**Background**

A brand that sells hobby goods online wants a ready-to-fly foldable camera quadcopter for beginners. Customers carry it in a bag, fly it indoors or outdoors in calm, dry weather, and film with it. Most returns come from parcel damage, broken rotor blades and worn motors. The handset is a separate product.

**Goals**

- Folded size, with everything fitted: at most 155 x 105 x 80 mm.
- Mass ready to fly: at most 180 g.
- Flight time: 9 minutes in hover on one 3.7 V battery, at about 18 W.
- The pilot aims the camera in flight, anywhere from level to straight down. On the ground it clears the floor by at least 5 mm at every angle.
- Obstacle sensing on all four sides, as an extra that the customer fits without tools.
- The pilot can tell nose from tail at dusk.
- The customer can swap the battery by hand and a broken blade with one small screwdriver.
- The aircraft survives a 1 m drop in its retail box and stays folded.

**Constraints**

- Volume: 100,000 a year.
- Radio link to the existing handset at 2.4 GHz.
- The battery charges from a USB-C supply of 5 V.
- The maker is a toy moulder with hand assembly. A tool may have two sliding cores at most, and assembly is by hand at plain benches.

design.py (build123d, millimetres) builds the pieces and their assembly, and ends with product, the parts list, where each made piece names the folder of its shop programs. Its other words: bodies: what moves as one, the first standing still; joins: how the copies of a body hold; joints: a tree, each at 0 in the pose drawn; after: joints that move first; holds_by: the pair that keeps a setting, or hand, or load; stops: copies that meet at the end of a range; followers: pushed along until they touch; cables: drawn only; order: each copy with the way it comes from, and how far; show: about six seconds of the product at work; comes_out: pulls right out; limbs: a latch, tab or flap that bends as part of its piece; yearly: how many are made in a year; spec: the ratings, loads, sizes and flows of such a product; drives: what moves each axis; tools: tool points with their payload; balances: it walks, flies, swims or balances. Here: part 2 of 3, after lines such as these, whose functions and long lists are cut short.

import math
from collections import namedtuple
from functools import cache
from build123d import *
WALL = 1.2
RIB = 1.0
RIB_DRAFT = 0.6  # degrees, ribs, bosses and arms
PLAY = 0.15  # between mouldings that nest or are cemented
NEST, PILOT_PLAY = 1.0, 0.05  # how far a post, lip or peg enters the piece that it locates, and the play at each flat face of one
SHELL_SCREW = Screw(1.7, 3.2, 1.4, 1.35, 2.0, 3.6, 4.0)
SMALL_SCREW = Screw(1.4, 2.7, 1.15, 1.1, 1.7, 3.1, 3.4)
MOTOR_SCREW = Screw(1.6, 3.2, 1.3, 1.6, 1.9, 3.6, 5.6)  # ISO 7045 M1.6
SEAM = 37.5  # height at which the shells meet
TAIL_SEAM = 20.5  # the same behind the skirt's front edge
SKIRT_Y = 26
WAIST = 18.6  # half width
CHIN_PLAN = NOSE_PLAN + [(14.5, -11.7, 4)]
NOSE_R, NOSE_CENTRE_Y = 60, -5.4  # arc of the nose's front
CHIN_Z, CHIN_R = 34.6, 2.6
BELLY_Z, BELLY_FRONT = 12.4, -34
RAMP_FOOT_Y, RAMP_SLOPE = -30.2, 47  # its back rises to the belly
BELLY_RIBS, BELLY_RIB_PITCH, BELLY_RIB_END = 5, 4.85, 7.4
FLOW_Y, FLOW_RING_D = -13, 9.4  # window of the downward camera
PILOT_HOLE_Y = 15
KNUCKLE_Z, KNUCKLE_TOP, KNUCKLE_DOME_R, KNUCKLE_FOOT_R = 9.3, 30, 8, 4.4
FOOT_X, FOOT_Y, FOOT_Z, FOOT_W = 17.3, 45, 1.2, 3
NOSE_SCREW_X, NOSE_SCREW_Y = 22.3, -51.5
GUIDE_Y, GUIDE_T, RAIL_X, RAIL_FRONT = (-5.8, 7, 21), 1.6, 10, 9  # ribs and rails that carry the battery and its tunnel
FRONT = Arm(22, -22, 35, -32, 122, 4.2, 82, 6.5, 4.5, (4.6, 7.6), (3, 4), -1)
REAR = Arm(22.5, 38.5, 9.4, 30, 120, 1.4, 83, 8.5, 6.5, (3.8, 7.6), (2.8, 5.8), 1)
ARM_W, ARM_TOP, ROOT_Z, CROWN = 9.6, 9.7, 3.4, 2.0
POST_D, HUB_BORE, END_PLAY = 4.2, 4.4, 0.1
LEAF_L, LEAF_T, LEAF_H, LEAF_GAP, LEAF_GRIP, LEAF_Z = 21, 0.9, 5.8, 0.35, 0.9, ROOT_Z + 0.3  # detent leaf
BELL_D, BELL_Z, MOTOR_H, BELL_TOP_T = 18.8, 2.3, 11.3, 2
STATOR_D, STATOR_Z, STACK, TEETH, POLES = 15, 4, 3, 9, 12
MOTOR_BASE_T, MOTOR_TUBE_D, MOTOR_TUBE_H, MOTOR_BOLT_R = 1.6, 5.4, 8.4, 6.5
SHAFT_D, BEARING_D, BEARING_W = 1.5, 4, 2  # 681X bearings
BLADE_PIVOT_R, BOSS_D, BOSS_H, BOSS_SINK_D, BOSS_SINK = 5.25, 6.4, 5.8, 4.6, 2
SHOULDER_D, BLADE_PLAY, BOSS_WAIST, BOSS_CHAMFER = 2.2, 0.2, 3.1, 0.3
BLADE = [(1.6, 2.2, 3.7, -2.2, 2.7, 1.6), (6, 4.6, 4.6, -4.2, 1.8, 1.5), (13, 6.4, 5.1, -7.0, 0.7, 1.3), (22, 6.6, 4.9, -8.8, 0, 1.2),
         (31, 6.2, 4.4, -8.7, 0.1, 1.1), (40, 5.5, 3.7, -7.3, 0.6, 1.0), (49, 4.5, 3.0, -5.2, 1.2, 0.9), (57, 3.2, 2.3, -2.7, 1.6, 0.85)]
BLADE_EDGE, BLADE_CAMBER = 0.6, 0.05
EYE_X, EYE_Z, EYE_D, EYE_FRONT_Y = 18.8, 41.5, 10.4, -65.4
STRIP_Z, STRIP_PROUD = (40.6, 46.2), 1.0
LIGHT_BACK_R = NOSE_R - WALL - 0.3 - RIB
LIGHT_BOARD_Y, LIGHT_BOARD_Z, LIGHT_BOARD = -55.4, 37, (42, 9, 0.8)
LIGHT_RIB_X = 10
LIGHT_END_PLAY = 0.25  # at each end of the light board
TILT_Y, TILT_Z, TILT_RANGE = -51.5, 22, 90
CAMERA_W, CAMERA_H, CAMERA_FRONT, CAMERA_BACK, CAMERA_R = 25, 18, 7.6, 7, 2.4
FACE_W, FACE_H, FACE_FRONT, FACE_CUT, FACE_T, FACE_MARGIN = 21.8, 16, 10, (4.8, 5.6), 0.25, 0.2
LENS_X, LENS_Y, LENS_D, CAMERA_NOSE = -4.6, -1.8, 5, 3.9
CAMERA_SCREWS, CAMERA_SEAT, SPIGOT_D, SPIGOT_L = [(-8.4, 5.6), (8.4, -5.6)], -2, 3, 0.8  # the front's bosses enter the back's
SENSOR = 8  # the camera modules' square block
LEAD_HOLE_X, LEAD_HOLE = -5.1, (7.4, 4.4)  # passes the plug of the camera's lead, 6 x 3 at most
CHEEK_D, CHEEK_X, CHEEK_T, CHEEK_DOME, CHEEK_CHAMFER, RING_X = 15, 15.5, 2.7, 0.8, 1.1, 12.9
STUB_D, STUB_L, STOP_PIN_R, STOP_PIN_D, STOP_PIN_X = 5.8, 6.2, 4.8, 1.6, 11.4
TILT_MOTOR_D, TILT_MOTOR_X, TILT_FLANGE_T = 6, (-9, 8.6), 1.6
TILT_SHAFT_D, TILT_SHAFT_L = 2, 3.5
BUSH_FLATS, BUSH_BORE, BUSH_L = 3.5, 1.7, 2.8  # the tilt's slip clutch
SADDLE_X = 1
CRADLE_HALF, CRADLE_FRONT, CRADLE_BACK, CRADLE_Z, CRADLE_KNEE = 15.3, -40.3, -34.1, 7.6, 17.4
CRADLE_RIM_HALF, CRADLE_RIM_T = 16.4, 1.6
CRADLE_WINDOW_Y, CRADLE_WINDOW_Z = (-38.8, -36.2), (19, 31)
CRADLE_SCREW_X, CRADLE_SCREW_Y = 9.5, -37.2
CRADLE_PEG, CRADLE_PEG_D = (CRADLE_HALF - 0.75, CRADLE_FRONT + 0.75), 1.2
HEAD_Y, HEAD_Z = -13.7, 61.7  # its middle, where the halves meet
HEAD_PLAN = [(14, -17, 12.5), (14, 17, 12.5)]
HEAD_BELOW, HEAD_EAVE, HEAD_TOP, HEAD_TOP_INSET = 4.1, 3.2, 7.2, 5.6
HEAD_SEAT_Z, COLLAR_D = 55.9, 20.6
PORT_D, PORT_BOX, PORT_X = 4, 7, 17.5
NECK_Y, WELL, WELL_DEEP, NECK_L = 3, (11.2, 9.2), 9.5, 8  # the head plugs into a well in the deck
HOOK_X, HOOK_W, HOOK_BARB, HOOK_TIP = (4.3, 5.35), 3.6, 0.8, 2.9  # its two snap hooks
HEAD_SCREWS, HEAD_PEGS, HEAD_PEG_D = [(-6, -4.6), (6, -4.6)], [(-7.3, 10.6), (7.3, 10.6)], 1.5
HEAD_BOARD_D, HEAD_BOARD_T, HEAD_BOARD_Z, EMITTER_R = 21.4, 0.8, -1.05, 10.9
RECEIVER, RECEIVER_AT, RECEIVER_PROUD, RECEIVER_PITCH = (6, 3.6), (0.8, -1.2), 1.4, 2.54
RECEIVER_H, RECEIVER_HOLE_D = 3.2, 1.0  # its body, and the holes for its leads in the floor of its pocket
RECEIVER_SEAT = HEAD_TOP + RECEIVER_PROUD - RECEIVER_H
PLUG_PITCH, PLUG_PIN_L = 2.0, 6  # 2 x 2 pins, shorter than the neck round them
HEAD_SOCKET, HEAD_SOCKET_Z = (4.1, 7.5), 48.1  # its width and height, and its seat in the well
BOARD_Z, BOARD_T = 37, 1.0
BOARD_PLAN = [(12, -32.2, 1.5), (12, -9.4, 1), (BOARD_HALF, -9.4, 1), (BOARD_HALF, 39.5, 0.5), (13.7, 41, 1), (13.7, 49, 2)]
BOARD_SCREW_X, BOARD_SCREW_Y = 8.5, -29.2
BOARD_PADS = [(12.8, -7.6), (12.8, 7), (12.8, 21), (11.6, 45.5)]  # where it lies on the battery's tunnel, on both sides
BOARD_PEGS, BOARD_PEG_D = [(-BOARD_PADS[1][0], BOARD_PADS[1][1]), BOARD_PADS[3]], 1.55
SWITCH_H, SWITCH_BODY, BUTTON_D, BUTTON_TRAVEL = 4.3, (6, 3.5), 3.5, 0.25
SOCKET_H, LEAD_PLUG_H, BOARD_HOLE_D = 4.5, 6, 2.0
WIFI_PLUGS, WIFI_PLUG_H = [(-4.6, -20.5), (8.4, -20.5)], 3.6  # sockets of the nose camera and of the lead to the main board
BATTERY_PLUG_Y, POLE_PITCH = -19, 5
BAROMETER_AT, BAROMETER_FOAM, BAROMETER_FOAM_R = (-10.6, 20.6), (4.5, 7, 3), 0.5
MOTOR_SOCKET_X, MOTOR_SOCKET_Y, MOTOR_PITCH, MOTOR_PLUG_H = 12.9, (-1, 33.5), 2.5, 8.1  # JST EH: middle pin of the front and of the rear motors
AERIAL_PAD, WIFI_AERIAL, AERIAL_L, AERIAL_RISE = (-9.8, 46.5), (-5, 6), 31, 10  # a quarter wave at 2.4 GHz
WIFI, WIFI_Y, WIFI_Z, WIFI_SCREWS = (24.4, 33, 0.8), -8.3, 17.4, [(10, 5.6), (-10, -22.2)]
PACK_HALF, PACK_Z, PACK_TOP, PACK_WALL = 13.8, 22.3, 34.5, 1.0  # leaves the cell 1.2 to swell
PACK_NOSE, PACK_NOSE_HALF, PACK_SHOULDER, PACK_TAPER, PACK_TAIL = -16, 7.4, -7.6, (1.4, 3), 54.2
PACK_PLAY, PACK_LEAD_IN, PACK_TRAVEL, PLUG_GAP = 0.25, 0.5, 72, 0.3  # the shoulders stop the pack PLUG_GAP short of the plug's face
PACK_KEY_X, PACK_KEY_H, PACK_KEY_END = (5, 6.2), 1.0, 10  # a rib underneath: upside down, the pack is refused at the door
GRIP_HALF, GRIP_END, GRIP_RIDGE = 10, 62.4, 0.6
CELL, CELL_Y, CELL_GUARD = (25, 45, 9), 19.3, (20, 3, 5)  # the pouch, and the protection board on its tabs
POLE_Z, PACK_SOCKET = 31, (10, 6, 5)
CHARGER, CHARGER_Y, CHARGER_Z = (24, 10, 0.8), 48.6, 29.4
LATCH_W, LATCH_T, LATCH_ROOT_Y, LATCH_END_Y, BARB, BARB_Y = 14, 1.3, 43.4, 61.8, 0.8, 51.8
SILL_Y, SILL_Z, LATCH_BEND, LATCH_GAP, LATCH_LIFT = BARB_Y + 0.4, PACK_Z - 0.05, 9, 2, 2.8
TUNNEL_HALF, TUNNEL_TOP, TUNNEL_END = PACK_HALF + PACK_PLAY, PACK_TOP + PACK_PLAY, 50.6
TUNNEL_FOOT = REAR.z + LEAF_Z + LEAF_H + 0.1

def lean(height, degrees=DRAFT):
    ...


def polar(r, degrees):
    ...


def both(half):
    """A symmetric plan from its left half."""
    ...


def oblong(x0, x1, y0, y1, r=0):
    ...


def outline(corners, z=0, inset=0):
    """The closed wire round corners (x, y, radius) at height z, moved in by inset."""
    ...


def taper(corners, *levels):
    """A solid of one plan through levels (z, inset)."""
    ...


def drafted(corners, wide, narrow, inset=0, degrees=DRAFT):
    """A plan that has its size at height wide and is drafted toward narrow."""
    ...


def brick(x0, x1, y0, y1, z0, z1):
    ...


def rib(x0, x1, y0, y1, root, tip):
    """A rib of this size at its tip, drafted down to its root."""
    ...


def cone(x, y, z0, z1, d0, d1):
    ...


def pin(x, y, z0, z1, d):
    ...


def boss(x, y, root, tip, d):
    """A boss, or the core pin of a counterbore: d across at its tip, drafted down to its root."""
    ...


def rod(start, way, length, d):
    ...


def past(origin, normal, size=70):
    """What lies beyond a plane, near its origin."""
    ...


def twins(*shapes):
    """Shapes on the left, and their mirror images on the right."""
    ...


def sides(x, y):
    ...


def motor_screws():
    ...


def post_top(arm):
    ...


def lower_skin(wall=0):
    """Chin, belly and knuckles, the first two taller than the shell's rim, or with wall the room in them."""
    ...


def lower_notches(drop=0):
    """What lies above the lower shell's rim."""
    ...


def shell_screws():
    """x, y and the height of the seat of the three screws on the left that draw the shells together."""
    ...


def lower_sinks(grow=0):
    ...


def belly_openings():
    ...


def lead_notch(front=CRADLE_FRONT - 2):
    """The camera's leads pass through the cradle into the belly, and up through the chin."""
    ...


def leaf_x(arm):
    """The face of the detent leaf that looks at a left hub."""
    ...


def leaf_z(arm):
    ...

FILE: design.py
def make_lower_shell():
    floor, half = 6, WALL / 2
    guide = TUNNEL_HALF + RIB + lean(TUNNEL_TOP + RIB - SILL_Z, RIB_DRAFT) + PILOT_PLAY
    with BuildPart() as fittings:
        for y in GUIDE_Y:
            add(twins(rib(WIFI[0] / 2 + 0.4, WAIST, y - GUIDE_T / 2, y + GUIDE_T / 2, floor, SILL_Z), rib(guide, WAIST, y - half, y + half, SILL_Z - 1, SILL_Z + 2.5)))
        add(twins(rib(RAIL_X, RAIL_X + RIB, RAIL_FRONT, SILL_Y + 0.3, floor, SILL_Z)))
        add(twins(boss(BOARD_SCREW_X, BOARD_SCREW_Y, floor, BOARD_Z, SHELL_SCREW.boss - 0.3),
                  rib(BOARD_SCREW_X - half, BOARD_SCREW_X + half, BELLY_FRONT, BOARD_SCREW_Y, floor, CHIN_Z)))
        add([boss(x, y, floor, WIFI_Z, SMALL_SCREW.boss) for x, y in WIFI_SCREWS])
        add(twins(boss(NOSE_SCREW_X, NOSE_SCREW_Y, CHIN_Z, SEAM + NEST, SHELL_SCREW.sink + 2 * RIB)))
        behind_bar = NOSE_CENTRE_Y - math.sqrt((LIGHT_BACK_R - PLAY) ** 2 - (LIGHT_RIB_X + half) ** 2)
        add(twins(rib(LIGHT_RIB_X - half, LIGHT_RIB_X + half, behind_bar, LIGHT_BOARD_Y + 2.4, CHIN_Z, EYE_Z)))
        board_end = LIGHT_BOARD[0] / 2 + LIGHT_END_PLAY  # two ribs keep the light board's lamps behind the eyes
        add(twins(rib(board_end, board_end + WALL, LIGHT_BOARD_Y - LIGHT_BOARD[2] - 0.6, LIGHT_BOARD_Y + 1.4, CHIN_Z, EYE_Z - 1.5)))
        for arm in (FRONT, REAR):
            add(twins(boss(arm.x, arm.y, arm.z - 6, arm.z + ROOT_Z, SHELL_SCREW.sink + 3.2)))
            for way in (1, -1):  # holders of the detent leaf
                add(twins(rib(leaf_x(arm) - LEAF_T - WALL, leaf_x(arm) + 1.7, arm.y + way * (LEAF_L / 2 - LEAF_GRIP), arm.y + way * (LEAF_L / 2 + 0.1 + WALL), floor, leaf_z(arm) + 3)))
        add(lower_skin(WALL / 2), mode=Mode.INTERSECT)
    foot = lambda z, front, rear, side: outline(oblong(FOOT_X - side, FOOT_X + side, FOOT_Y - front, FOOT_Y + rear, 0.6), z)
    with BuildPart() as shell:
        add(lower_skin())
        add(drafted(oblong(-WAIST, WAIST, CHIN_PLAN[-1][1] - 3, SKIRT_Y - 0.05), SEAM + 0.5, SEAM - WALL))  # ledge under the upper shell
        add(twins(Solid.make_loft([foot(FOOT_Z, 2.6, 2.6, FOOT_W / 2 - 0.1), foot(KNUCKLE_Z + 0.8, 7, 3.4, FOOT_W / 2 + 0.2)], ruled=True)))
        with Locations(*[((k - (BELLY_RIBS - 1) / 2) * BELLY_RIB_PITCH, 0) for k in range(BELLY_RIBS)]):
            add(rib(-0.7, 0.7, RAMP_FOOT_Y + 2.6, BELLY_RIB_END, BELLY_Z + 0.3, BELLY_Z - 0.8))
        add([cone(0, FLOW_Y, BELLY_Z - 1.1, BELLY_Z + 0.3, FLOW_RING_D - 0.8, FLOW_RING_D), cone(0, PILOT_HOLE_Y, BELLY_Z - 0.5, BELLY_Z + 0.3, 3.8, 4.2)])
        add(cone(0, FLOW_Y, BELLY_Z - 1.2, BELLY_Z + 0.1, FLOW_RING_D - 2.2, LENS_D), mode=Mode.SUBTRACT)
        add(lower_skin(WALL), mode=Mode.SUBTRACT)
        for notch in lower_notches():
            add(notch, mode=Mode.SUBTRACT)
        add(fittings.part)
        add(rib(-PACK_HALF + 0.3, PACK_HALF - 0.3, SILL_Y, SILL_Y + 1.1, TAIL_SEAM, SILL_Z))  # the battery's latch drops behind this sill
        add(brick(PACK_KEY_X[0] - 0.4, PACK_KEY_X[1] + 0.4, SILL_Y - 0.5, SILL_Y + 1.6, PACK_Z - PACK_KEY_H - PACK_PLAY, PACK_Z), mode=Mode.SUBTRACT)  # passes the battery's key
        lip = WAIST - WALL - 2 * PILOT_PLAY  # stands inside the upper shell's wall, between two of its ribs
        add(twins(rib(lip - RIB, lip, BOARD_PADS[0][1] + half + 0.1, BOARD_PADS[2][1] - half - 0.1, SEAM - 0.3, SEAM + WALL)))
        add(twins(cone(NOSE_SCREW_X, NOSE_SCREW_Y, SEAM, SEAM + NEST, SHELL_SCREW.boss + PLAY, SHELL_SCREW.boss + 0.4)), mode=Mode.SUBTRACT)  # the upper shell's bosses nest here
        for arm in (FRONT, REAR):
            tip = post_top(arm) + NEST
            add(twins(boss(arm.x, arm.y, arm.z + ROOT_Z - 0.2, tip - 0.3, POST_D - 0.1), cone(arm.x, arm.y, tip - 0.3, tip, POST_D - 0.1, POST_D - 0.6)))
            add(twins(brick(leaf_x(arm) - LEAF_T, leaf_x(arm) + 0.2, arm.y - LEAF_L / 2 - 0.1, arm.y + LEAF_L / 2 + 0.1, leaf_z(arm), leaf_z(arm) + 4)), mode=Mode.SUBTRACT)
        add(twins(brick(LIGHT_RIB_X - 1, LIGHT_RIB_X + 1, LIGHT_BOARD_Y - LIGHT_BOARD[2] - 0.1, LIGHT_BOARD_Y + 0.1, LIGHT_BOARD_Z, EYE_Z + 1)), mode=Mode.SUBTRACT)
        add([*belly_openings(), *lower_sinks()], mode=Mode.SUBTRACT)
        add([*twins(*(boss(x, y, z + 11, z - 1, SHELL_SCREW.clear - 0.05) for x, y, z in shell_screws()),
                    pin(CRADLE_SCREW_X, CRADLE_SCREW_Y, CHIN_Z - 1, CHIN_Z + 2, SHELL_SCREW.clear), pin(*CRADLE_PEG, CHIN_Z - 1, CHIN_Z + 2, CRADLE_PEG_D + PLAY),
                    pin(BOARD_SCREW_X, BOARD_SCREW_Y, BOARD_Z - 5, BOARD_Z + 1, SHELL_SCREW.pilot)),
             *(pin(x, y, WIFI_Z - 3.8, WIFI_Z + 1, SMALL_SCREW.pilot) for x, y in WIFI_SCREWS),
             lead_notch(CRADLE_FRONT + WALL)], mode=Mode.SUBTRACT)
    return shell.part


def tunnel_room(wall=0):
    """The battery's way, with a flared mouth; with wall, grown into the tunnel's walls."""
    plan = both([(TUNNEL_HALF + wall, PACK_SHOULDER - wall, 0), (TUNNEL_HALF + wall, TUNNEL_END - 1.2, 0), (TUNNEL_HALF + 0.5 + wall / 2, TUNNEL_END + 0.3, 0)])
    return taper(plan, (TUNNEL_TOP + wall, 0), (TUNNEL_FOOT - 1, -lean(TUNNEL_TOP + wall - TUNNEL_FOOT + 1, RIB_DRAFT)))


def make_battery_tunnel():
    """Guides the pack from the door to its plug, stops its shoulders, and walls the rear motors' wires off from it.
    Its notches straddle the lower shell's ribs, its lower edges keep the rear detent leaves in their slots, and the main board lies on its pads and pegs.."""
    half, roof, nose, notch = TUNNEL_HALF + RIB, TUNNEL_TOP + RIB, PACK_NOSE_HALF + 0.45, GUIDE_T / 2 + PILOT_PLAY
    with BuildPart() as tunnel:
        add(rib(-half, half, PACK_SHOULDER - WALL, TUNNEL_END - 0.2, TUNNEL_FOOT, roof))
        add(tunnel_room(), mode=Mode.SUBTRACT)
        add(rib(-nose, nose, PACK_SHOULDER - 3, PACK_SHOULDER + 1, TUNNEL_FOOT - 1, TUNNEL_TOP), mode=Mode.SUBTRACT)
        add([rib(-WAIST, WAIST, y - notch, y + notch, TUNNEL_FOOT - 1, SILL_Z) for y in GUIDE_Y], mode=Mode.SUBTRACT)
        with BuildSketch(Plane.YZ):  # lead-in under the roof
            Polygon((TUNNEL_END - 1.5, TUNNEL_TOP), (TUNNEL_END, TUNNEL_TOP), (TUNNEL_END, TUNNEL_TOP + 0.5), align=None)
        extrude(amount=TUNNEL_HALF, both=True, mode=Mode.SUBTRACT)
        with BuildSketch(Plane.XY.offset(TUNNEL_TOP)):  # windows under the motors' bridges and sockets
            with Locations(*(at for y in MOTOR_SOCKET_Y for at in sides(10.8, y))):
                RectangleRounded(6, 9.4, 1.5)
        extrude(amount=RIB, mode=Mode.SUBTRACT)
        add(twins(*(boss(x, y, roof, BOARD_Z, 2.6) for x, y in BOARD_PADS)))
        for x, y in BOARD_PEGS:
            add([pin(x, y, BOARD_Z, BOARD_Z + 0.6, BOARD_PEG_D), cone(x, y, BOARD_Z + 0.6, BOARD_Z + BOARD_T - 0.1, BOARD_PEG_D, BOARD_PEG_D - 0.5)])
    return tunnel.part


# ================================================================ light bar: z looks forward and y up, from the eyes' height on the nose's centre of curvature
def bend(radius):
    return rod((0, -30, 0), (0, 1, 0), 60, 2 * radius)


def light_hollows(grow=0):
    """Strip and eyes are hollow from behind."""
    low, high = (z - EYE_Z for z in STRIP_Z)
    with BuildPart() as groove:
        add(drafted(oblong(-LIGHT_RIB_X + 1, LIGHT_RIB_X - 1, low + WALL, high - WALL, 0.6), NOSE_R - 5, NOSE_R + 2, -grow))
        add(bend(NOSE_R + STRIP_PROUD - 1.4 + grow), mode=Mode.INTERSECT)
    return [groove.part, *twins(boss(EYE_X, 0, LIGHT_BACK_R - 9, NOSE_CENTRE_Y - EYE_FRONT_Y - 2.5 + grow, EYE_D - 2.7 + 2 * grow))]


def make_light_bar():
    low, high = (z - EYE_Z for z in STRIP_Z)
    front, back = NOSE_CENTRE_Y - EYE_FRONT_Y, LIGHT_BACK_R - 8
    with BuildPart() as strip:
        add(drafted(oblong(-EYE_X, EYE_X, low, high), NOSE_R - 5, NOSE_R + 2, degrees=RIB_DRAFT))
        add(bend(NOSE_R + STRIP_PROUD), mode=Mode.INTERSECT)
    with BuildPart() as flange:  # behind the shells' wall
        add(brick(-EYE_X + EYE_D / 2 + 1, EYE_X - EYE_D / 2 - 1, low - 1, high + 1, back, NOSE_R))
        add(bend(LIGHT_BACK_R + RIB), mode=Mode.INTERSECT)
    with BuildPart() as bar:
        add([strip.part, flange.part, *twins(cone(EYE_X, 0, back, front, EYE_D, EYE_D - 0.2))])
        add([bend(LIGHT_BACK_R), *light_hollows()], mode=Mode.SUBTRACT)
        add(twins(cone(EYE_X, 0, front - 1.1, front + 0.1, EYE_D - 3, EYE_D - 2)), mode=Mode.SUBTRACT)
    return bar.part


# ================================================================ nose camera: origin on the tilt axis, z along the lens, y up
def face_plan():
    w, h = FACE_W / 2, FACE_H / 2
    return [(-w + FACE_CUT[0], -h, 0.8), (w, -h, 1.2), (w, h, 1.2), (-w, h, 1.2), (-w, -h + FACE_CUT[1], 0.8)]


def camera_cup(depth, wall=0):
    """One half of the housing from the tilt axis to depth, or with wall the room in it."""
    way = math.copysign(1, depth)
    with BuildPart() as cup:
        add(drafted(oblong(-CAMERA_W / 2, CAMERA_W / 2, -CAMERA_H / 2, CAMERA_H / 2, CAMERA_R), -way * bool(wall), depth - way * wall, wall - lean(bool(wall))))
        if way < 0:
            fillet(cup.edges().group_by(Axis.Z)[0], 2 - wall)
        elif not wall:
            fillet(cup.edges().group_by(Axis.Z)[-1], 0.6)
    return cup.part


def face_boss(wall=0):
    """The raised face, or with wall the room behind it."""
    return drafted(face_plan(), CAMERA_FRONT - 0.5 - 1.25 * wall, FACE_FRONT - wall, wall, 2)


def saddles(depth):
    """Two ribs across a half of the housing; the gearbox's square flange lies against the outer one."""
    xs = (SADDLE_X, TILT_MOTOR_X[1] - TILT_FLANGE_T - RIB - 0.1)
    return [rib(x, x + RIB, -CAMERA_H / 2 + 0.6, CAMERA_H / 2 - 0.6, depth - math.copysign(0.9, depth), 0) for x in xs]


def camera_bores():
    """Half bearings for the cheeks' stubs, and the tilt motor's cradle."""
    return [rod((-CAMERA_W, 0, 0), (1, 0, 0), 2 * CAMERA_W, STUB_D + 0.15), rod((TILT_MOTOR_X[0], 0, 0), (1, 0, 0), TILT_MOTOR_X[1] - TILT_MOTOR_X[0], TILT_MOTOR_D + 0.05)]


def tilt_notches():
    """A quarter turn of room in each end wall for the cheek's stop pin."""
    edge, reach = STOP_PIN_D / 2, STOP_PIN_R + STOP_PIN_D / 2 + 0.3
    return twins(rib(STOP_PIN_X - 0.3, CAMERA_W, -edge, reach + 1, edge, -reach - 1) & rod((0, 0, 0), (1, 0, 0), CAMERA_W - 1, 2 * reach))


def stub_bed(depth):
    """The bearing of the right cheek's stub, inside the end wall."""
    half = STUB_D / 2 + 2
    return rib(0.6 - CAMERA_W / 2, STUB_L - CHEEK_X - 0.2, -half, half, depth - math.copysign(0.9, depth), 0)


def flange_bed(depth):
    """Shoulders on the end wall that keep the gearbox's flange from turning and from sliding outward."""
    root, half = depth - math.copysign(0.9, depth), TILT_MOTOR_D / 2 + 0.05
    with BuildPart() as bed:
        add(rib(TILT_MOTOR_X[1] - TILT_FLANGE_T - 0.5, CAMERA_W / 2 - 0.6, -half - RIB, half + RIB, root, 0))
        add(brick(TILT_MOTOR_X[1] - TILT_FLANGE_T - 0.05, TILT_MOTOR_X[1] + 0.05, -half, half, -half, half), mode=Mode.SUBTRACT)
    return bed.part


def make_camera_front():
    with BuildPart() as fittings:
        add([*saddles(FACE_FRONT + 1), flange_bed(FACE_FRONT + 1), stub_bed(FACE_FRONT + 1)])
        for x, y in CAMERA_SCREWS:
            add([boss(x, y, FACE_FRONT, 0, SMALL_SCREW.boss), cone(x, y, 0, -SPIGOT_L, SPIGOT_D, SPIGOT_D - 0.2), rib(x - 1.2, x + 1.2, y, math.copysign(CAMERA_H / 2, y), FACE_FRONT, 0)])
        for way in (1, -1):
            edge = LENS_Y + way * (SENSOR / 2 + PILOT_PLAY)
            add(rib(LENS_X - 2, LENS_X + SENSOR / 2, edge, edge + RIB if way > 0 else -CAMERA_H / 2, FACE_FRONT, CAMERA_FRONT - WALL - 2.4))
        add(camera_cup(CAMERA_FRONT, WALL / 2).fuse(face_boss(WALL / 2)), mode=Mode.INTERSECT)
    with BuildPart() as front:
        add(camera_cup(CAMERA_FRONT))
        add(face_boss())
        add([camera_cup(CAMERA_FRONT, WALL), face_boss(WALL)], mode=Mode.SUBTRACT)
        add(fittings.part)
        add([*camera_bores(), *tilt_notches(), pin(LENS_X, LENS_Y, CAMERA_FRONT - 1, FACE_FRONT + 1, LENS_D + PLAY), *(pin(x, y, -1, 4.6, SMALL_SCREW.pilot) for x, y in CAMERA_SCREWS)], mode=Mode.SUBTRACT)
    return front.part


def camera_sinks(grow=0):
    return [boss(x, y, -CAMERA_BACK - 1, CAMERA_SEAT + grow, SMALL_SCREW.sink + 2 * grow) for x, y in CAMERA_SCREWS]


def make_camera_back():
    with BuildPart() as fittings:
        add([*saddles(-CAMERA_BACK), flange_bed(-CAMERA_BACK), stub_bed(-CAMERA_BACK), *(boss(x, y, -CAMERA_BACK, 0, SMALL_SCREW.sink + 2 * RIB) for x, y in CAMERA_SCREWS)])
        add(camera_cup(-CAMERA_BACK, WALL / 2), mode=Mode.INTERSECT)
    with BuildPart() as back:
        add(camera_cup(-CAMERA_BACK))
        add(camera_cup(-CAMERA_BACK, WALL), mode=Mode.SUBTRACT)
        add(fittings.part)
        add([*camera_bores(), *tilt_notches(), *camera_sinks(), *(pin(x, y, -3, 1, SMALL_SCREW.clear) for x, y in CAMERA_SCREWS)], mode=Mode.SUBTRACT)
        add([cone(x, y, 0, -SPIGOT_L - 0.1, SPIGOT_D + 2 * PILOT_PLAY, SPIGOT_D - 0.1) for x, y in CAMERA_SCREWS], mode=Mode.SUBTRACT)
        with BuildSketch(Plane.XY.offset(-CAMERA_BACK)):
            with Locations((LEAD_HOLE_X, 0)):
                RectangleRounded(*LEAD_HOLE, 1.2)
        extrude(amount=WALL + 0.1, mode=Mode.SUBTRACT)
    return back.part


def make_faceplate():
    with BuildPart() as plate:
        extrude(Face(outline(face_plan(), inset=FACE_MARGIN)), amount=FACE_T, dir=(0, 0, 1))
        with Locations((LENS_X, LENS_Y)):
            Hole(LENS_D / 2 + 0.1)
    return plate.part


def cradle_box(wall=0):
    """The cradle's back, which slopes down to the belly's ramp, or with wall the room in it."""
    top = CHIN_Z + bool(wall)
    level = lambda z, half, front, r: outline(oblong(-half + wall, half - wall, front + wall, CRADLE_BACK - wall - lean(CHIN_Z - z, RIB_DRAFT), r), z)
    rows = [level(CRADLE_KNEE + 0.5 * wall, CRADLE_HALF - 0.2, CRADLE_FRONT + 0.2, 0.5), level(top, CRADLE_HALF, CRADLE_FRONT, 0.5)]
    low = level(CRADLE_Z + 5, CRADLE_HALF - 0.7, CRADLE_BACK - 3.9, 0.5) if wall else level(CRADLE_Z + 1, CRADLE_HALF - 1, CRADLE_BACK - 2, 0.5)
    return Solid.make_loft([low, *rows], ruled=True)


def ring_face():
    """A plane through the inner face of the cradle's left arm, drafted."""
    return (RING_X, TILT_Y, TILT_Z), (-1, 0, -lean(1, RIB_DRAFT))


def cradle_window():
    """The opening in the left side, behind the cheek."""
    return Plane.YZ.location * taper(oblong(*CRADLE_WINDOW_Y, *CRADLE_WINDOW_Z, 0.4), (CRADLE_HALF - WALL - 0.4, 0), (CRADLE_HALF + 0.2, -0.05))


def make_camera_cradle():
    with BuildPart() as arm:
        with BuildSketch(Plane.YZ.offset(RING_X - 1)):
            with Locations((TILT_Y, TILT_Z)):
                Circle(CHEEK_D / 2 - 0.1)
                Rectangle(CRADLE_FRONT - TILT_Y + 0.8, 2 * (TILT_Z - CRADLE_KNEE) - 1, align=(Align.MIN, Align.CENTER))
        extrude(amount=CHEEK_X - RING_X + 0.5)
        add(Plane((CHEEK_X - 0.6, TILT_Y, TILT_Z), z_dir=(1, 0, 0)).location * pin(0, 0, 0, 0.6, CHEEK_D - 1))
        add([past(*ring_face()), rod((0, TILT_Y, TILT_Z), (1, 0, 0), 30, STUB_D + PLAY), rod((0, TILT_Y, TILT_Z + STOP_PIN_R), (1, 0, 0), 30, STOP_PIN_D + 0.2)], mode=Mode.SUBTRACT)
    with BuildPart() as rim:
        add(taper(oblong(-CRADLE_RIM_HALF, CRADLE_RIM_HALF, CRADLE_BACK - CRADLE_RIM_T, CRADLE_BACK - 0.1), (CHIN_Z, 0), (CRADLE_Z, lean(CHIN_Z - CRADLE_Z, RIB_DRAFT))).moved(Pos(0, -0.1)))
        fillet([e for e in rim.edges().group_by(Axis.Z)[0] if e.length < 3], 3)
    with BuildPart() as cradle:
        add([cradle_box(), rim.part, *twins(arm.part)])
        add(cradle_box(WALL), mode=Mode.SUBTRACT)
        add(twins(rib(CRADLE_SCREW_X - 1.7, CRADLE_SCREW_X + 1.7, CRADLE_FRONT + 0.9, CRADLE_BACK - 0.9, CRADLE_Z + 4, CHIN_Z) & cradle_box(WALL / 2)))  # screw bosses
        add([lead_notch(), *twins(pin(CRADLE_SCREW_X, CRADLE_SCREW_Y, CHIN_Z - 5.6, CHIN_Z + 1, SHELL_SCREW.pilot), cradle_window())], mode=Mode.SUBTRACT)
        add(twins(cone(*CRADLE_PEG, CHIN_Z, CHIN_Z + NEST, CRADLE_PEG_D, CRADLE_PEG_D - 0.2)))
    return cradle.part


def make_cheek():
    """A domed cap; its stub is the camera's bearing and holds the slip bush, and its pin ends the tilt. z points outward, y up."""
    with BuildPart() as cheek:
        with BuildSketch(Plane.XZ):
            with BuildLine():
                side = Polyline((0, CHEEK_T + CHEEK_DOME), (0, 0), (CHEEK_D / 2, 0), (CHEEK_D / 2 - 0.1, CHEEK_T - CHEEK_CHAMFER), (CHEEK_D / 2 - CHEEK_CHAMFER, CHEEK_T))
                TangentArc(side @ 0, side @ 1, tangent=(1, 0))
            make_face()
        revolve(axis=Axis.Z)
        add(cone(0, 0, -1, 1.2, CHEEK_D - 2.3, CHEEK_D - 2.5), mode=Mode.SUBTRACT)
        add([boss(0, 0, 1.5, 0.3 - STUB_L, STUB_D - 0.12), cone(0, 0, -STUB_L, 0.3 - STUB_L, STUB_D - 0.6, STUB_D - 0.12), boss(0, STOP_PIN_R, 1.5, STOP_PIN_X - CHEEK_X, STOP_PIN_D),
             brick(-RIB / 2, RIB / 2, 0, CHEEK_D / 2 - 0.8, 0, 1.5)])
        with BuildSketch(Plane.XY.offset(-STUB_L)):
            RegularPolygon(BUSH_FLATS / 2, 6, major_radius=False)
        extrude(amount=BUSH_L, mode=Mode.SUBTRACT)
        add(boss(0, 0, BUSH_L - STUB_L, 1, TILT_SHAFT_D + 0.3), mode=Mode.SUBTRACT)
        add(rib(-0.7, 0.7, CHEEK_D / 2 - 1.8, CHEEK_D, CHEEK_T + 2, CHEEK_T - 0.6), mode=Mode.SUBTRACT)  # nick that marks the top
    return cheek.part


def make_slip_bush():
    """The tilt's clutch, 50 Shore A: keyed in the left cheek and squeezed 17% round the gearbox's plain shaft.
    It slips at about 0.012 N m, under the gears' 0.02, when the camera meets a stop or is pushed.."""
    with BuildPart() as bush:
        with BuildSketch():
            RegularPolygon(BUSH_FLATS / 2 + 0.01, 6, major_radius=False)
            Circle(BUSH_BORE / 2, mode=Mode.SUBTRACT)
        extrude(amount=BUSH_L)
    return bush.part


# ================================================================ obstacle head: origin in its middle, where the halves meet
def port_box(way, wall=0):
    """The square sensor ports on both sides; way is up or down."""
    with BuildPart() as box:
        add(drafted(oblong(-PORT_X, PORT_X, -PORT_BOX / 2, PORT_BOX / 2), 0, way * PORT_BOX / 2))
        fillet(box.edges().group_by(Axis.Z)[-1 if way > 0 else 0].filter_by(Axis.X), 1)
    return box.part


def port_bores():
    ends = [((PORT_X, 0, 0), (-1, 0, 0)), ((-PORT_X, 0, 0), (1, 0, 0)), ((0, HEAD_PLAN[1][1], 0), (0, -1, 0)), ((0, HEAD_PLAN[0][1], 0), (0, 1, 0))]
    return [Plane(at, z_dir=way).location * part for at, way in ends for part in [pin(0, 0, -1, 6.5, PORT_D).fuse(cone(0, 0, -0.5, 0.5, PORT_D + 2, PORT_D))]]


def head_roof(wall=0):
    return taper(both(HEAD_PLAN), (-bool(wall), wall), (HEAD_EAVE - 0.5 * wall, wall + lean(HEAD_EAVE, 2)), (HEAD_TOP - wall, HEAD_TOP_INSET + 0.3 * wall))


def head_bowl(wall=0):
    with BuildPart() as bowl:
        add(drafted(both(HEAD_PLAN), bool(wall), wall - HEAD_BELOW, wall, 2))
        fillet(bowl.edges().group_by(Axis.Z)[0], 1.6 - wall)
        add(cone(0, 0, HEAD_SEAT_Z - HEAD_Z + wall, -HEAD_BELOW + 0.3 + wall, COLLAR_D - 0.2 - 2 * wall, COLLAR_D - 2 * wall))
    return bowl.part


def hook_windows():
    """The openings over the hooks' barbs; their lower ends are the barbs' ramps of 50 degrees."""
    x, seat = HOOK_X[1], HEAD_SEAT_Z - HEAD_Z
    ramp, top = seat - WELL_DEEP + 0.2, seat + WALL + 0.5
    crest, draft = ramp - HOOK_BARB / math.tan(math.radians(50)), lean(top - ramp, RIB_DRAFT)
    with BuildPart() as window:
        with BuildSketch(Plane.XZ.offset(-NECK_Y)):
            Polygon((x, ramp), (x + HOOK_BARB, crest), (x + 1.5, crest), (x + 1.5 + draft, top), (x - draft, top), align=None)
        extrude(amount=HOOK_W, both=True)
        add(rib(0, 2 * x, NECK_Y - HOOK_W / 3, NECK_Y + HOOK_W / 3, top + 1, crest - 1), mode=Mode.INTERSECT)
    return twins(window.part)

def head_neck():
    """Two guide ribs and two snap hooks stand round the pins, and are 5 deep in the well before these meet the socket."""
    seat, half = HEAD_SEAT_Z - HEAD_Z, WELL[1] / 2 - PLAY
    root, edge, x = seat + 0.3, seat - WELL_DEEP, HOOK_X[1]
    with BuildPart() as hook:
        with BuildSketch(Plane.XZ.offset(-NECK_Y)):
            Polygon((x - 0.4, edge), (x + HOOK_BARB, edge), (x + HOOK_BARB, edge - 0.9), (x - 0.1, edge - HOOK_TIP + 0.1), (x - 0.4, edge - HOOK_TIP + 0.1), align=None)
        extrude(amount=HOOK_W / 3 - 0.05, both=True)
        add(rib(*HOOK_X, NECK_Y - HOOK_W / 2, NECK_Y + HOOK_W / 2, root, edge - HOOK_TIP))
    return [*twins(hook.part), rib(-2.4, 2.4, NECK_Y - half, NECK_Y - half + RIB, root, seat - NECK_L), rib(0.5 - WELL[0] / 2, WELL[0] / 2 - 0.5, NECK_Y + half - RIB, NECK_Y + half, root, seat - NECK_L)]


def receiver_pocket(grow=0):
    """Sunk into the roof from outside; its walls and floor shut the receiver off from the emitters' stray light."""
    (x, y), (w, d) = RECEIVER_AT, RECEIVER
    return taper(oblong(x - w / 2, x + w / 2, y - d / 2, y + d / 2), (RECEIVER_SEAT - grow, -0.1 - grow), (HEAD_TOP, -0.3 - grow))


def make_head_top():
    with BuildPart() as top:
        add([head_roof(), port_box(1)])
        add(head_roof(WALL), mode=Mode.SUBTRACT)
        add([boss(x, y, HEAD_TOP, HEAD_BOARD_Z + HEAD_BOARD_T, SMALL_SCREW.boss) - past((0, 0, HEAD_TOP - 0.9), (0, 0, 1)) for x, y in HEAD_SCREWS])
        add([boss(x, y, HEAD_TOP, 0, HEAD_PEG_D + PLAY + 2 * RIB) & head_roof(WALL / 2) for x, y in HEAD_PEGS])
        add(receiver_pocket(RIB))
        x, y = RECEIVER_AT
        add([*port_bores(), *(pin(*at, -1, 4.4, SMALL_SCREW.pilot) for at in HEAD_SCREWS), *(pin(*at, -1, 3.4, HEAD_PEG_D + PLAY) for at in HEAD_PEGS), receiver_pocket()], mode=Mode.SUBTRACT)
        add([cone(x + k * RECEIVER_PITCH, y, RECEIVER_SEAT - RIB, RECEIVER_SEAT, RECEIVER_HOLE_D, RECEIVER_HOLE_D + 0.1) for k in (-1, 0, 1)], mode=Mode.SUBTRACT)
    return top.part


def head_sinks(grow=0):
    return [boss(x, y, HEAD_SEAT_Z - HEAD_Z - 1, HEAD_BOARD_Z - 1.4 + grow, SMALL_SCREW.sink + 2 * grow) for x, y in HEAD_SCREWS]


def make_head_bottom():
    with BuildPart() as bottom:
        add([head_bowl(), port_box(-1), *head_neck()])
        add([head_bowl(WALL), *hook_windows()], mode=Mode.SUBTRACT)
        pins = PLUG_PITCH / 2 + 0.6
        add(brick(-pins, pins, NECK_Y - pins, NECK_Y + pins, HEAD_SEAT_Z - HEAD_Z, -1), mode=Mode.SUBTRACT)  # for the plug's pins
        for x, y in HEAD_PEGS:
            add([boss(x, y, 0.5 - HEAD_BELOW, 0, HEAD_PEG_D + 0.7), pin(x, y, 0, 1.6, HEAD_PEG_D), cone(x, y, 1.6, 2, HEAD_PEG_D, HEAD_PEG_D - 0.5)])
        add([boss(x, y, HEAD_SEAT_Z - HEAD_Z + 0.5, HEAD_BOARD_Z, SMALL_SCREW.sink + 2 * RIB) for x, y in HEAD_SCREWS])
        add([*port_bores(), *head_sinks(), *(pin(x, y, -4, 0, SMALL_SCREW.clear) for x, y in HEAD_SCREWS)], mode=Mode.SUBTRACT)
    return bottom.part


# ================================================================ battery cartridge
PACK_PLAN = both([(PACK_NOSE_HALF, PACK_NOSE, 1.4), (PACK_NOSE_HALF, PACK_SHOULDER, 0.4), (PACK_HALF - PACK_TAPER[0], PACK_SHOULDER, 1.3),
                  (PACK_HALF, PACK_SHOULDER + PACK_TAPER[1], 3), (PACK_HALF, PACK_TAIL, 0)])
PACK_RIM, PACK_FLOOR, LATCH_TOP, LID_EDGE = PACK_TOP - PACK_WALL, PACK_Z + PACK_WALL, PACK_Z + LATCH_T, PACK_TOP - 0.4


def pack_tub(wall=0):
    """The case with a lead-in round its underside, or with wall the room in it, which is open at the tail."""
    plan = [(x, y + 3 * wall * (y == PACK_TAIL), r) for x, y, r in PACK_PLAN]
    if wall:
        return drafted(plan, PACK_RIM + 1, PACK_Z + wall, wall, RIB_DRAFT)
    draft = lean(PACK_RIM - PACK_Z, RIB_DRAFT)
    return taper(plan, (PACK_RIM, 0), (PACK_Z + PACK_LEAD_IN, draft), (PACK_Z, draft + PACK_LEAD_IN))


def pack_notches():
    """For the socket's mouth and for the USB-C port."""
    return [taper(oblong(-PACK_SOCKET[0] / 2 + 0.8, PACK_SOCKET[0] / 2 - 0.8, PACK_NOSE - 2, PACK_NOSE + 1.5), (POLE_Z - PACK_SOCKET[2] / 2 + 0.3, 0), (PACK_TOP, -0.1)),
            taper(oblong(PACK_HALF - 1.5, PACK_HALF + 2, CHARGER_Y - 4.6, CHARGER_Y + 4.6), (CHARGER_Z + CHARGER[2] - 0.1, 0), (PACK_TOP, -0.1))]


def latch_pocket(end=LATCH_END_Y + 1):
    """The room that the latch lifts into; its roof and walls shut the cell and the charger off from outside."""
    gap = oblong(-LATCH_W / 2 - 1, LATCH_W / 2 + 1, LATCH_TOP, LATCH_TOP + LATCH_GAP)
    return Plane.XZ.location * taper(gap, (-LATCH_ROOT_Y, 0), (-end, -lean(end - LATCH_ROOT_Y, RIB_DRAFT)))


def make_battery_case():
    root, pocket, edge = PACK_FLOOR - 0.3, LATCH_W / 2 + 1, CHARGER[0] / 2 + PILOT_PLAY
    socket_end, tail = PACK_NOSE + PACK_WALL + PACK_SOCKET[1] + 0.1, PACK_TAIL - 0.3
    with BuildPart() as case:
        add(pack_tub())
        add(pack_tub(PACK_WALL), mode=Mode.SUBTRACT)
        add(twins(rib(PACK_SOCKET[0] / 2 - 1.2, 6.8, PACK_NOSE + 0.6, socket_end - 0.3, root, POLE_Z - PACK_SOCKET[2] / 2),
                  rib(PACK_SOCKET[0] / 2 + 0.1, 6.9, PACK_NOSE + 0.5, socket_end - 1, root - 0.1, PACK_RIM - 0.5)))
        add(rib(-WALL / 2, WALL / 2, socket_end, CELL_Y - CELL[1] / 2 - CELL_GUARD[1] - 0.5, root, PACK_RIM - 0.5))  # backs the socket and keeps the cell off it
        add(rib(-pocket - RIB, pocket + RIB, LATCH_ROOT_Y - RIB, LATCH_ROOT_Y, root, PACK_RIM - 2))  # bulkhead behind the cell
        add([rib(-pocket - RIB / 2, pocket + RIB / 2, LATCH_ROOT_Y - RIB / 2, tail, root, LATCH_TOP + LATCH_GAP + PACK_WALL + 0.1),
             *twins(rib(pocket, pocket + RIB + 0.1, LATCH_ROOT_Y - RIB / 2, tail - 0.1, root, CHARGER_Z))])  # the latch's pocket, on whose walls the charger lies
        add([rib(edge, PACK_HALF - 0.6, CHARGER_Y - 4, CHARGER_Y + 4, root, CHARGER_Z + CHARGER[2] - 0.1),
             rib(0.6 - PACK_HALF, -edge, CHARGER_Y - 1.5, CHARGER_Y + 4.5, root, CHARGER_Z + 2)])  # its ends bear on these when the USB plug is pulled or pushed
        add(rib(*PACK_KEY_X, PACK_NOSE + 1, PACK_KEY_END, PACK_Z + 0.2, PACK_Z - PACK_KEY_H))
        with BuildSketch(Plane.YZ):  # the latch: a barb with its lead-in, and a thumb ridge under the grip
            Polygon((BARB_Y - 3, PACK_Z), (BARB_Y - 0.5, PACK_Z - BARB), (BARB_Y, PACK_Z - BARB), (BARB_Y, PACK_Z), (LATCH_END_Y - 1.6, PACK_Z), (LATCH_END_Y - 1.2, PACK_Z - 0.9),
                    (LATCH_END_Y, PACK_Z - 0.9), (LATCH_END_Y, LATCH_TOP), (BARB_Y - 3, LATCH_TOP), align=None)
        extrude(amount=LATCH_W / 2, both=True)
        add([*pack_notches(), latch_pocket()], mode=Mode.SUBTRACT)
        add(twins(brick(LATCH_W / 2, pocket, LATCH_ROOT_Y, PACK_TAIL + 1, PACK_Z - 1, LATCH_TOP + 0.5)), mode=Mode.SUBTRACT)
    return case.part


def make_battery_lid():
    """With the tail cap and the grip: a finger on its ridges and the thumb under the latch pinch the latch free and draw the pack."""
    def slab(plan, low):
        return taper(plan, (PACK_TOP, PACK_TOP - LID_EDGE), (LID_EDGE, 0), (low, lean(LID_EDGE - low, RIB_DRAFT)))

    cap, slot = PACK_TAIL + WALL, LATCH_W / 2 + 1
    grip = lambda front: both([(GRIP_HALF, front, 0), (GRIP_HALF, GRIP_END, 2)])
    with BuildPart() as lid:
        add(slab([(x, y + WALL * (y == PACK_TAIL), r) for x, y, r in PACK_PLAN], PACK_RIM))
        add(drafted(oblong(-PACK_HALF, PACK_HALF, PACK_TAIL, cap), PACK_RIM, PACK_Z, lean(LID_EDGE - PACK_RIM, RIB_DRAFT), RIB_DRAFT))
        add(slab(grip(cap - 0.6), PACK_Z))
        add(drafted(grip(cap - WALL), PACK_Z - 1, PACK_RIM, WALL, RIB_DRAFT), mode=Mode.SUBTRACT)
        add([rib(-slot, slot, PACK_TAIL - 1, cap + 1, PACK_Z - 1, LATCH_TOP + LATCH_GAP + 0.1),
             rib(-slot + 0.5, slot - 0.5, cap, GRIP_END + 1, PACK_Z - 1, LATCH_TOP + LATCH_LIFT)], mode=Mode.SUBTRACT)  # the grip's rear wall stops the latch
        add([taper(oblong(-slot + 1, slot - 1, y - 0.6, y + 0.6), (PACK_TOP, 0), (PACK_TOP + GRIP_RIDGE, 0.25)) for y in (GRIP_END - 3.6, GRIP_END - 1.2)])
        add([rib(x, x + RIB, CHARGER_Y - 3, CHARGER_Y + 3, PACK_RIM + 0.3, CHARGER_Z + CHARGER[2]) for x in (-slot - 2, 4.6)])  # hold the charger down
        wall = PACK_HALF - PACK_WALL - PILOT_PLAY
        add(twins(rib(wall - 0.8, wall, PACK_SHOULDER + 5, LATCH_ROOT_Y, PACK_RIM + 0.3, PACK_RIM - 0.8)))  # tongues locate it and take the cement in shear
    return lid.part


# ================================================================ blades: origin on the pivot at the bell's top, x outward
def blade_line(row, hand, along, lift=0):
    """A point of a section: along runs from 0 at the trailing edge to 1 at the leading edge."""
    r, front_y, front_z, back_y, back_z, _ = row
    return Vector(r, hand * (back_y + (front_y - back_y) * along), back_z + (front_z - back_z) * along + 4 * BLADE_CAMBER * (front_y - back_y) * along * (1 - along) + lift)


def blade(hand):
    sections = []
    for row in BLADE:
        upper, lower = ([blade_line(row, hand, along, way * thick / 2) for along, thick in ((0, BLADE_EDGE), (0.5, row[5]), (1, BLADE_EDGE))] for way in (1, -1))
        sections.append(Wire([Edge.make_three_point_arc(*upper), Edge.make_line(upper[2], lower[2]), Edge.make_three_point_arc(*lower[::-1]), Edge.make_line(lower[0], upper[0])]))
    with BuildPart() as part:
        with BuildSketch(Plane.XZ):
            Polygon((0, 0), (0, BOSS_H), (0.04 + BOSS_CHAMFER - BOSS_D / 2, BOSS_H), (0.04 - BOSS_D / 2, BOSS_H - BOSS_CHAMFER), (-BOSS_D / 2, BOSS_WAIST), (0.04 - BOSS_D / 2, 0), align=None)
        revolve(axis=Axis.Z)
        add(Solid.make_loft(sections))
        with Locations((0, 0, BOSS_H)):
            CounterBoreHole(SHOULDER_D / 2 + 0.1, BOSS_SINK_D / 2, BOSS_SINK)
    return part.part


def make_cw_blade():
    return blade(-1)


def make_ccw_blade():
    return blade(1)


# ================================================================ boards, bare
def make_main_board():
    with BuildPart() as board:
        extrude(Face(outline(both(BOARD_PLAN))), amount=BOARD_T, dir=(0, 0, 1))
        with Locations(*sides(BOARD_SCREW_X, BOARD_SCREW_Y)):
            Hole(BOARD_HOLE_D / 2)
        with Locations(*BOARD_PEGS):
            Hole(BOARD_PEG_D / 2 + PLAY / 2)
    return board.part


def make_barometer_foam():
    """Black, with open cells: it keeps sunlight and gusts from the vents off the barometer, and lets the air's pressure through.
    It is pressed over the sensor and glued to the board at both ends, so that the port stays free."""
    with BuildPart() as foam:
        with BuildSketch():
            RectangleRounded(*BAROMETER_FOAM[:2], BAROMETER_FOAM_R)
        extrude(amount=BAROMETER_FOAM[2])
    return foam.part


def make_light_board():
    with BuildPart() as board:
        with BuildSketch():
            RectangleRounded(*LIGHT_BOARD[:2], 1)
        extrude(amount=LIGHT_BOARD[2])
    return board.part


def make_head_board():
    with BuildPart() as board:
        with BuildSketch():
            Circle(HEAD_BOARD_D / 2)
        extrude(amount=HEAD_BOARD_T)
        with Locations(*HEAD_SCREWS):
            Hole(SMALL_SCREW.clear / 2)
    return board.part


# ================================================================ bought parts
def cross_recess(size, top):
    return [brick(-size / 2, size / 2, -0.2, 0.2, top - 0.55, top + 1), brick(-0.2, 0.2, -size / 2, size / 2, top - 0.55, top + 1)]


def make_screw(kind, length):
    """A pan-head screw with a cross recess; thread-forming ones are pointed."""
    r, point = kind.d / 2, (0.6 * kind.d, 0.19) if kind is MOTOR_SCREW else (0.3, 0.8 * kind.d)
    with BuildPart() as screw:
        with BuildSketch(Plane.XZ):
            Polygon((0, -length), (r - 0.19 if kind is MOTOR_SCREW else 0.15, -length), (r, point[1] - length), (r, 0), (kind.head / 2, 0), (kind.head / 2, 0.55 * kind.height),
                    (0.33 * kind.head, kind.height), (0, kind.height), align=None)
        revolve(axis=Axis.Z)
        add(cross_recess(0.55 * kind.head, kind.height), mode=Mode.SUBTRACT)
    return screw.part


def make_blade_screw():
    """Its shoulder stands on the bell at z = 0 and leaves the blade free."""
    seat = BOSS_H - BOSS_SINK + BLADE_PLAY
    with BuildPart() as screw:
        add([pin(0, 0, 0.2 - BELL_TOP_T, 0, MOTOR_SCREW.d), pin(0, 0, 0, seat, SHOULDER_D), pin(0, 0, seat, seat + 1, BOSS_SINK_D - 0.6)])
        add(cross_recess(2.2, seat + 1), mode=Mode.SUBTRACT)
    return screw.part


def make_motor_base():
    with BuildPart() as base:
        with BuildSketch():
            Circle(MOTOR_TUBE_D / 2 + 1)
            with PolarLocations(MOTOR_BOLT_R / 2, 3):
                SlotCenterToCenter(MOTOR_BOLT_R, 3.6)
            with Locations(*motor_screws()):
                Circle(MOTOR_SCREW.d / 2, mode=Mode.SUBTRACT)
        extrude(amount=MOTOR_BASE_T)
        add(pin(0, 0, 0, MOTOR_TUBE_H, MOTOR_TUBE_D))
        add([pin(0, 0, 0, MOTOR_TUBE_H, BEARING_D - 0.8), pin(0, 0, 0, 0.6 + BEARING_W, BEARING_D), pin(0, 0, MOTOR_TUBE_H - BEARING_W, MOTOR_TUBE_H, BEARING_D)], mode=Mode.SUBTRACT)
    return base.part


def make_motor_bearing():
    with BuildPart() as bearing:
        add(pin(0, 0, 0, BEARING_W, BEARING_D))
        Hole(SHAFT_D / 2 + 0.02)
    return bearing.part


def stator_iron():
    with BuildSketch() as lamination:
        Circle(STATOR_D / 2)
        Circle(STATOR_D / 2 - 0.7, mode=Mode.SUBTRACT)
        with PolarLocations(STATOR_D / 2, TEETH, 180 / TEETH):
            Rectangle(3, 1, mode=Mode.SUBTRACT)
        Circle(MOTOR_TUBE_D / 2 + 0.9)
        with PolarLocations(5.2, TEETH):
            Rectangle(3.8, 1.2)
        Circle(MOTOR_TUBE_D / 2, mode=Mode.SUBTRACT)
    return lamination.sketch


def make_motor_stator():
    with BuildPart() as stator:
        extrude(stator_iron().moved(Pos(0, 0, STATOR_Z)), amount=STACK)
    return stator.part


def make_motor_winding():
    """Nine coils and the ring of wire that joins them."""
    with BuildPart() as winding:
        for k in range(TEETH):
            with BuildSketch(Plane.YZ.rotated((0, 0, 360 * k / TEETH)).offset(3.9)):
                with Locations((0, STATOR_Z + STACK / 2)):
                    RectangleRounded(2.6, STACK + 2, 1)
                    Rectangle(1.2, STACK, mode=Mode.SUBTRACT)
            extrude(amount=2.7)
        add(pin(0, 0, STATOR_Z - 1.3, STATOR_Z - 0.5, 11) - pin(0, 0, 0, STATOR_Z, 8.4))
    return winding.part


def make_motor_bell():
    """Steel cup with four windows, two tapped holes for the blades, and the shaft with its clip."""
    roof = MOTOR_H - BELL_TOP_T
    with BuildPart() as bell:
        add(pin(0, 0, BELL_Z, MOTOR_H, BELL_D))
        chamfer(bell.edges().group_by(Axis.Z)[-1], 0.25)
        add(pin(0, 0, 0, roof, BELL_D - 1.2), mode=Mode.SUBTRACT)
        for start in (38, 98, 218, 278):
            window = [(*polar(3.3, start + 10), 0.7), (*polar(8.1, start), 1.3), (*polar(8.1, start + 44), 1.3), (*polar(3.3, start + 34), 0.6)]
            add(taper(window, (roof - 1, 0), (MOTOR_H + 1, 0)), mode=Mode.SUBTRACT)
        add([*(pin(x, y, roof, MOTOR_H, MOTOR_SCREW.d) for x, y in sides(BLADE_PIVOT_R, 0)), pin(0, 0, MOTOR_H - 0.6, MOTOR_H, 2.6)], mode=Mode.SUBTRACT)
        add([pin(0, 0, -0.2, MOTOR_H, SHAFT_D), pin(0, 0, MOTOR_TUBE_H + 0.05, roof, 2.6), pin(0, 0, 0.25, 0.55, 2.8)])
    return bell.part


def make_motor_magnets():
    with BuildPart() as ring:
        add(pin(0, 0, STATOR_Z - 0.3, STATOR_Z + STACK + 0.3, BELL_D - 1.2) - pin(0, 0, 0, MOTOR_H, STATOR_D + 0.5))
        with PolarLocations(STATOR_D / 2, POLES):
            Box(2, 0.7, 2 * MOTOR_H, mode=Mode.SUBTRACT)
    return ring.part


def make_tilt_motor():
    """Coreless motor and planetary gearbox; the shaft leaves the flange at z = 0."""
    length = TILT_MOTOR_X[1] - TILT_MOTOR_X[0]
    with BuildPart() as motor:
        add([pin(0, 0, 0.05 - length, 0, TILT_MOTOR_D - 0.02), brick(-TILT_MOTOR_D / 2, TILT_MOTOR_D / 2, -TILT_MOTOR_D / 2, TILT_MOTOR_D / 2, -TILT_FLANGE_T, 0)])
        add(pin(0, 0, -3, 0, TILT_SHAFT_D + 0.06), mode=Mode.SUBTRACT)
    return motor.part


def make_tilt_shaft():
    with BuildPart() as shaft:
        add(pin(0, 0, -2.95, TILT_SHAFT_L, TILT_SHAFT_D))
        chamfer(shaft.edges().group_by(Axis.Z)[-1], 0.2)
    return shaft.part


def make_camera_module():
    """Sensor block with its lens barrel on +z; the block's front is at z = 0."""
    with BuildPart() as module:
        add([brick(-SENSOR / 2, SENSOR / 2, -SENSOR / 2, SENSOR / 2, -3, 0), pin(0, 0, 0, FACE_FRONT - CAMERA_FRONT + 0.1, LENS_D + 1.4), pin(0, 0, 0, CAMERA_NOSE, LENS_D)])
        add(cone(0, 0, CAMERA_NOSE - 0.7, CAMERA_NOSE, 2.6, LENS_D - 0.8), mode=Mode.SUBTRACT)
    return module.part


def make_lens():
    with BuildPart() as lens:
        with BuildSketch(Plane.XZ):
            with BuildLine():
                side = Polyline((0, 0.55), (0, 0), (1.25, 0))
                TangentArc(side @ 0, side @ 1, tangent=(1, 0))
            make_face()
        revolve(axis=Axis.Z)
    return lens.part


def make_wifi_board():
    """With its shielded video chip and two sockets."""
    with BuildPart() as board:
        with BuildSketch():
            RectangleRounded(*WIFI[:2], 1.5)
            with Locations(*[(x, y - WIFI_Y) for x, y in WIFI_SCREWS]):
                Circle(SMALL_SCREW.clear / 2, mode=Mode.SUBTRACT)
        extrude(amount=WIFI[2])
        add([brick(-7, 7, -5, 11, WIFI[2], WIFI[2] + 1.8), *(brick(x - 1.5, x + 1.5, y - WIFI_Y - 3, y - WIFI_Y + 3, WIFI[2], WIFI_PLUG_H) for x, y in WIFI_PLUGS)])
    return board.part


def make_flow_camera():
    """Hangs under the WiFi board, at z = 0, and looks down through the belly."""
    with BuildPart() as module:
        add([brick(-SENSOR / 2, SENSOR / 2, -SENSOR / 2, SENSOR / 2, -2.8, 0), pin(0, 0, BELLY_Z - WIFI_Z, 0, LENS_D)])
        add(cone(0, 0, BELLY_Z - WIFI_Z, BELLY_Z - WIFI_Z + 0.7, LENS_D - 0.8, 2.6), mode=Mode.SUBTRACT)
    return module.part


def make_emitter():
    with BuildPart() as led:
        add([brick(-1.5, 1.5, -0.25, 0.25, -4, 0), pin(0, 0, 0, 1, 3.8), pin(0, 0, 1, 3.66, 3)])
        with Locations((0, 0, 3.66)):
            Sphere(1.5)
    return led.part


def make_receiver():
    """Stands on three leads at z = 0 and looks out through the head's roof."""
    top = HEAD_TOP + RECEIVER_PROUD - HEAD_BOARD_Z - HEAD_BOARD_T
    w, d = RECEIVER[0] / 2, RECEIVER[1] / 2
    with BuildPart() as receiver:
        add([brick(-w, w, -d, d, top - RECEIVER_H, top), rod((0.9 - w, 0.4, top), (1, 0, 0), 2 * w - 1.8, 2.4), brick(w - 1.3, w - 0.7, -d + 0.2, d, top, top + 1)])
        add([brick(k * RECEIVER_PITCH - 0.25, k * RECEIVER_PITCH + 0.25, -0.25, 0.25, 0, top - 3) for k in (-1, 0, 1)])
    return receiver.part


HEAD_PINS = [(x * PLUG_PITCH / 2, y * PLUG_PITCH / 2) for y in (-1, 1) for x in (-1, 1)]


def head_pins(*levels):
    """Four square pins or holes through levels (z, half width)."""
    return [taper(oblong(x - 1, x + 1, y - 1, y + 1), *((z, 1 - half) for z, half in levels)) for x, y in HEAD_PINS]


def make_head_plug():
    """Pin header under the head's board, which lies at z = 0."""
    with BuildPart() as plug:
        add([brick(-PLUG_PITCH, PLUG_PITCH, -PLUG_PITCH, PLUG_PITCH, -2, 0), *head_pins((-2 - PLUG_PIN_L, 0.1), (-1.5 - PLUG_PIN_L, 0.25), (-1, 0.25))])
    return plug.part


def make_head_socket():
    """Crimp housing on a short lead, with a funnel to each contact."""
    half, height = HEAD_SOCKET[0] / 2, HEAD_SOCKET[1]
    with BuildPart() as socket:
        add(brick(-half, half, -half, half, 0, height))
        add(head_pins((height - 4, 0.27), (height - 0.6, 0.27), (height, 0.75)), mode=Mode.SUBTRACT)
    return socket.part


def make_motor_socket():
    """JST EH top-entry socket with the motor's keyed plug in it; its pins lie along y."""
    with BuildPart() as socket:
        add([brick(-1.6, 2.2, -2 * MOTOR_PITCH, 2 * MOTOR_PITCH, 0, 6), brick(-1.2, 1.6, -1.8 * MOTOR_PITCH, 1.8 * MOTOR_PITCH, 1, MOTOR_PLUG_H)])
    return socket.part


def make_lead_socket(poles):
    """JST SH top-entry socket with its keyed plug in it."""
    with BuildPart() as socket:
        add([brick(-poles / 2 - 1, poles / 2 + 1, -1.45, 1.45, 0, SOCKET_H - 0.25), brick(-poles / 2 - 0.5, poles / 2 + 0.5, -1, 1, 1, LEAD_PLUG_H)])
    return socket.part


def make_aerial():
    """Stiff wire that rises clear of the main board's copper and runs forward."""
    with BuildPart() as aerial:
        with BuildLine(Plane.YZ):
            FilletPolyline((0, 0), (0, AERIAL_RISE), (AERIAL_RISE - AERIAL_L, AERIAL_RISE), radius=2)
        with BuildSketch():
            Circle(0.3)
        sweep()
    return aerial.part


def make_switch():
    with BuildPart() as switch:
        add(brick(-SWITCH_BODY[0] / 2, SWITCH_BODY[0] / 2, -SWITCH_BODY[0] / 2, SWITCH_BODY[0] / 2, 0, SWITCH_BODY[1]))
        add(pin(0, 0, SWITCH_BODY[1] - 1.5 - BUTTON_TRAVEL, SWITCH_H, BUTTON_D + 0.06), mode=Mode.SUBTRACT)
    return switch.part


def make_switch_button():
    with BuildPart() as button:
        add(pin(0, 0, SWITCH_BODY[1] - 1.5, SWITCH_H, BUTTON_D))
    return button.part


def battery_blades(*levels):
    """Two blades, or their slots, through levels (y, how much larger than a blade)."""
    return [Plane.XZ.location * taper(oblong(x - 0.3, x + 0.3, -1.5, 1.5), *((-y, -grow) for y, grow in levels)) for x, _ in sides(POLE_PITCH / 2, 0)]


def make_battery_plug():
    """Hangs under the main board; the origin is on its face, between the two blades."""
    with BuildPart() as plug:
        add([brick(-PACK_SOCKET[0] / 2, PACK_SOCKET[0] / 2, 2 * (BATTERY_PLUG_Y - PACK_NOSE + PLUG_GAP), 0, -2.5, BOARD_Z - POLE_Z), *battery_blades((-1, 0), (5, 0), (5.8, -0.2))])
    return plug.part


def make_battery_socket():
    w, d, h = PACK_SOCKET
    with BuildPart() as socket:
        add(brick(-w / 2, w / 2, 0, d, -h / 2, h / 2))
        add(battery_blades((0, 0.55), (0.9, 0.03), (d - 1, 0.03)), mode=Mode.SUBTRACT)
    return socket.part


def make_cell():
    """Its tabs, protection board and all its leads are at the front end."""
    w, d, h = CELL_GUARD
    with BuildPart() as cell:
        Box(*CELL, align=(Align.CENTER, Align.CENTER, Align.MIN))
        fillet(cell.edges().filter_by(Axis.Y), 2.5)
        add(brick(-w / 2, w / 2, -CELL[1] / 2 - d, -CELL[1] / 2, 0.3, 0.3 + h))
    return cell.part
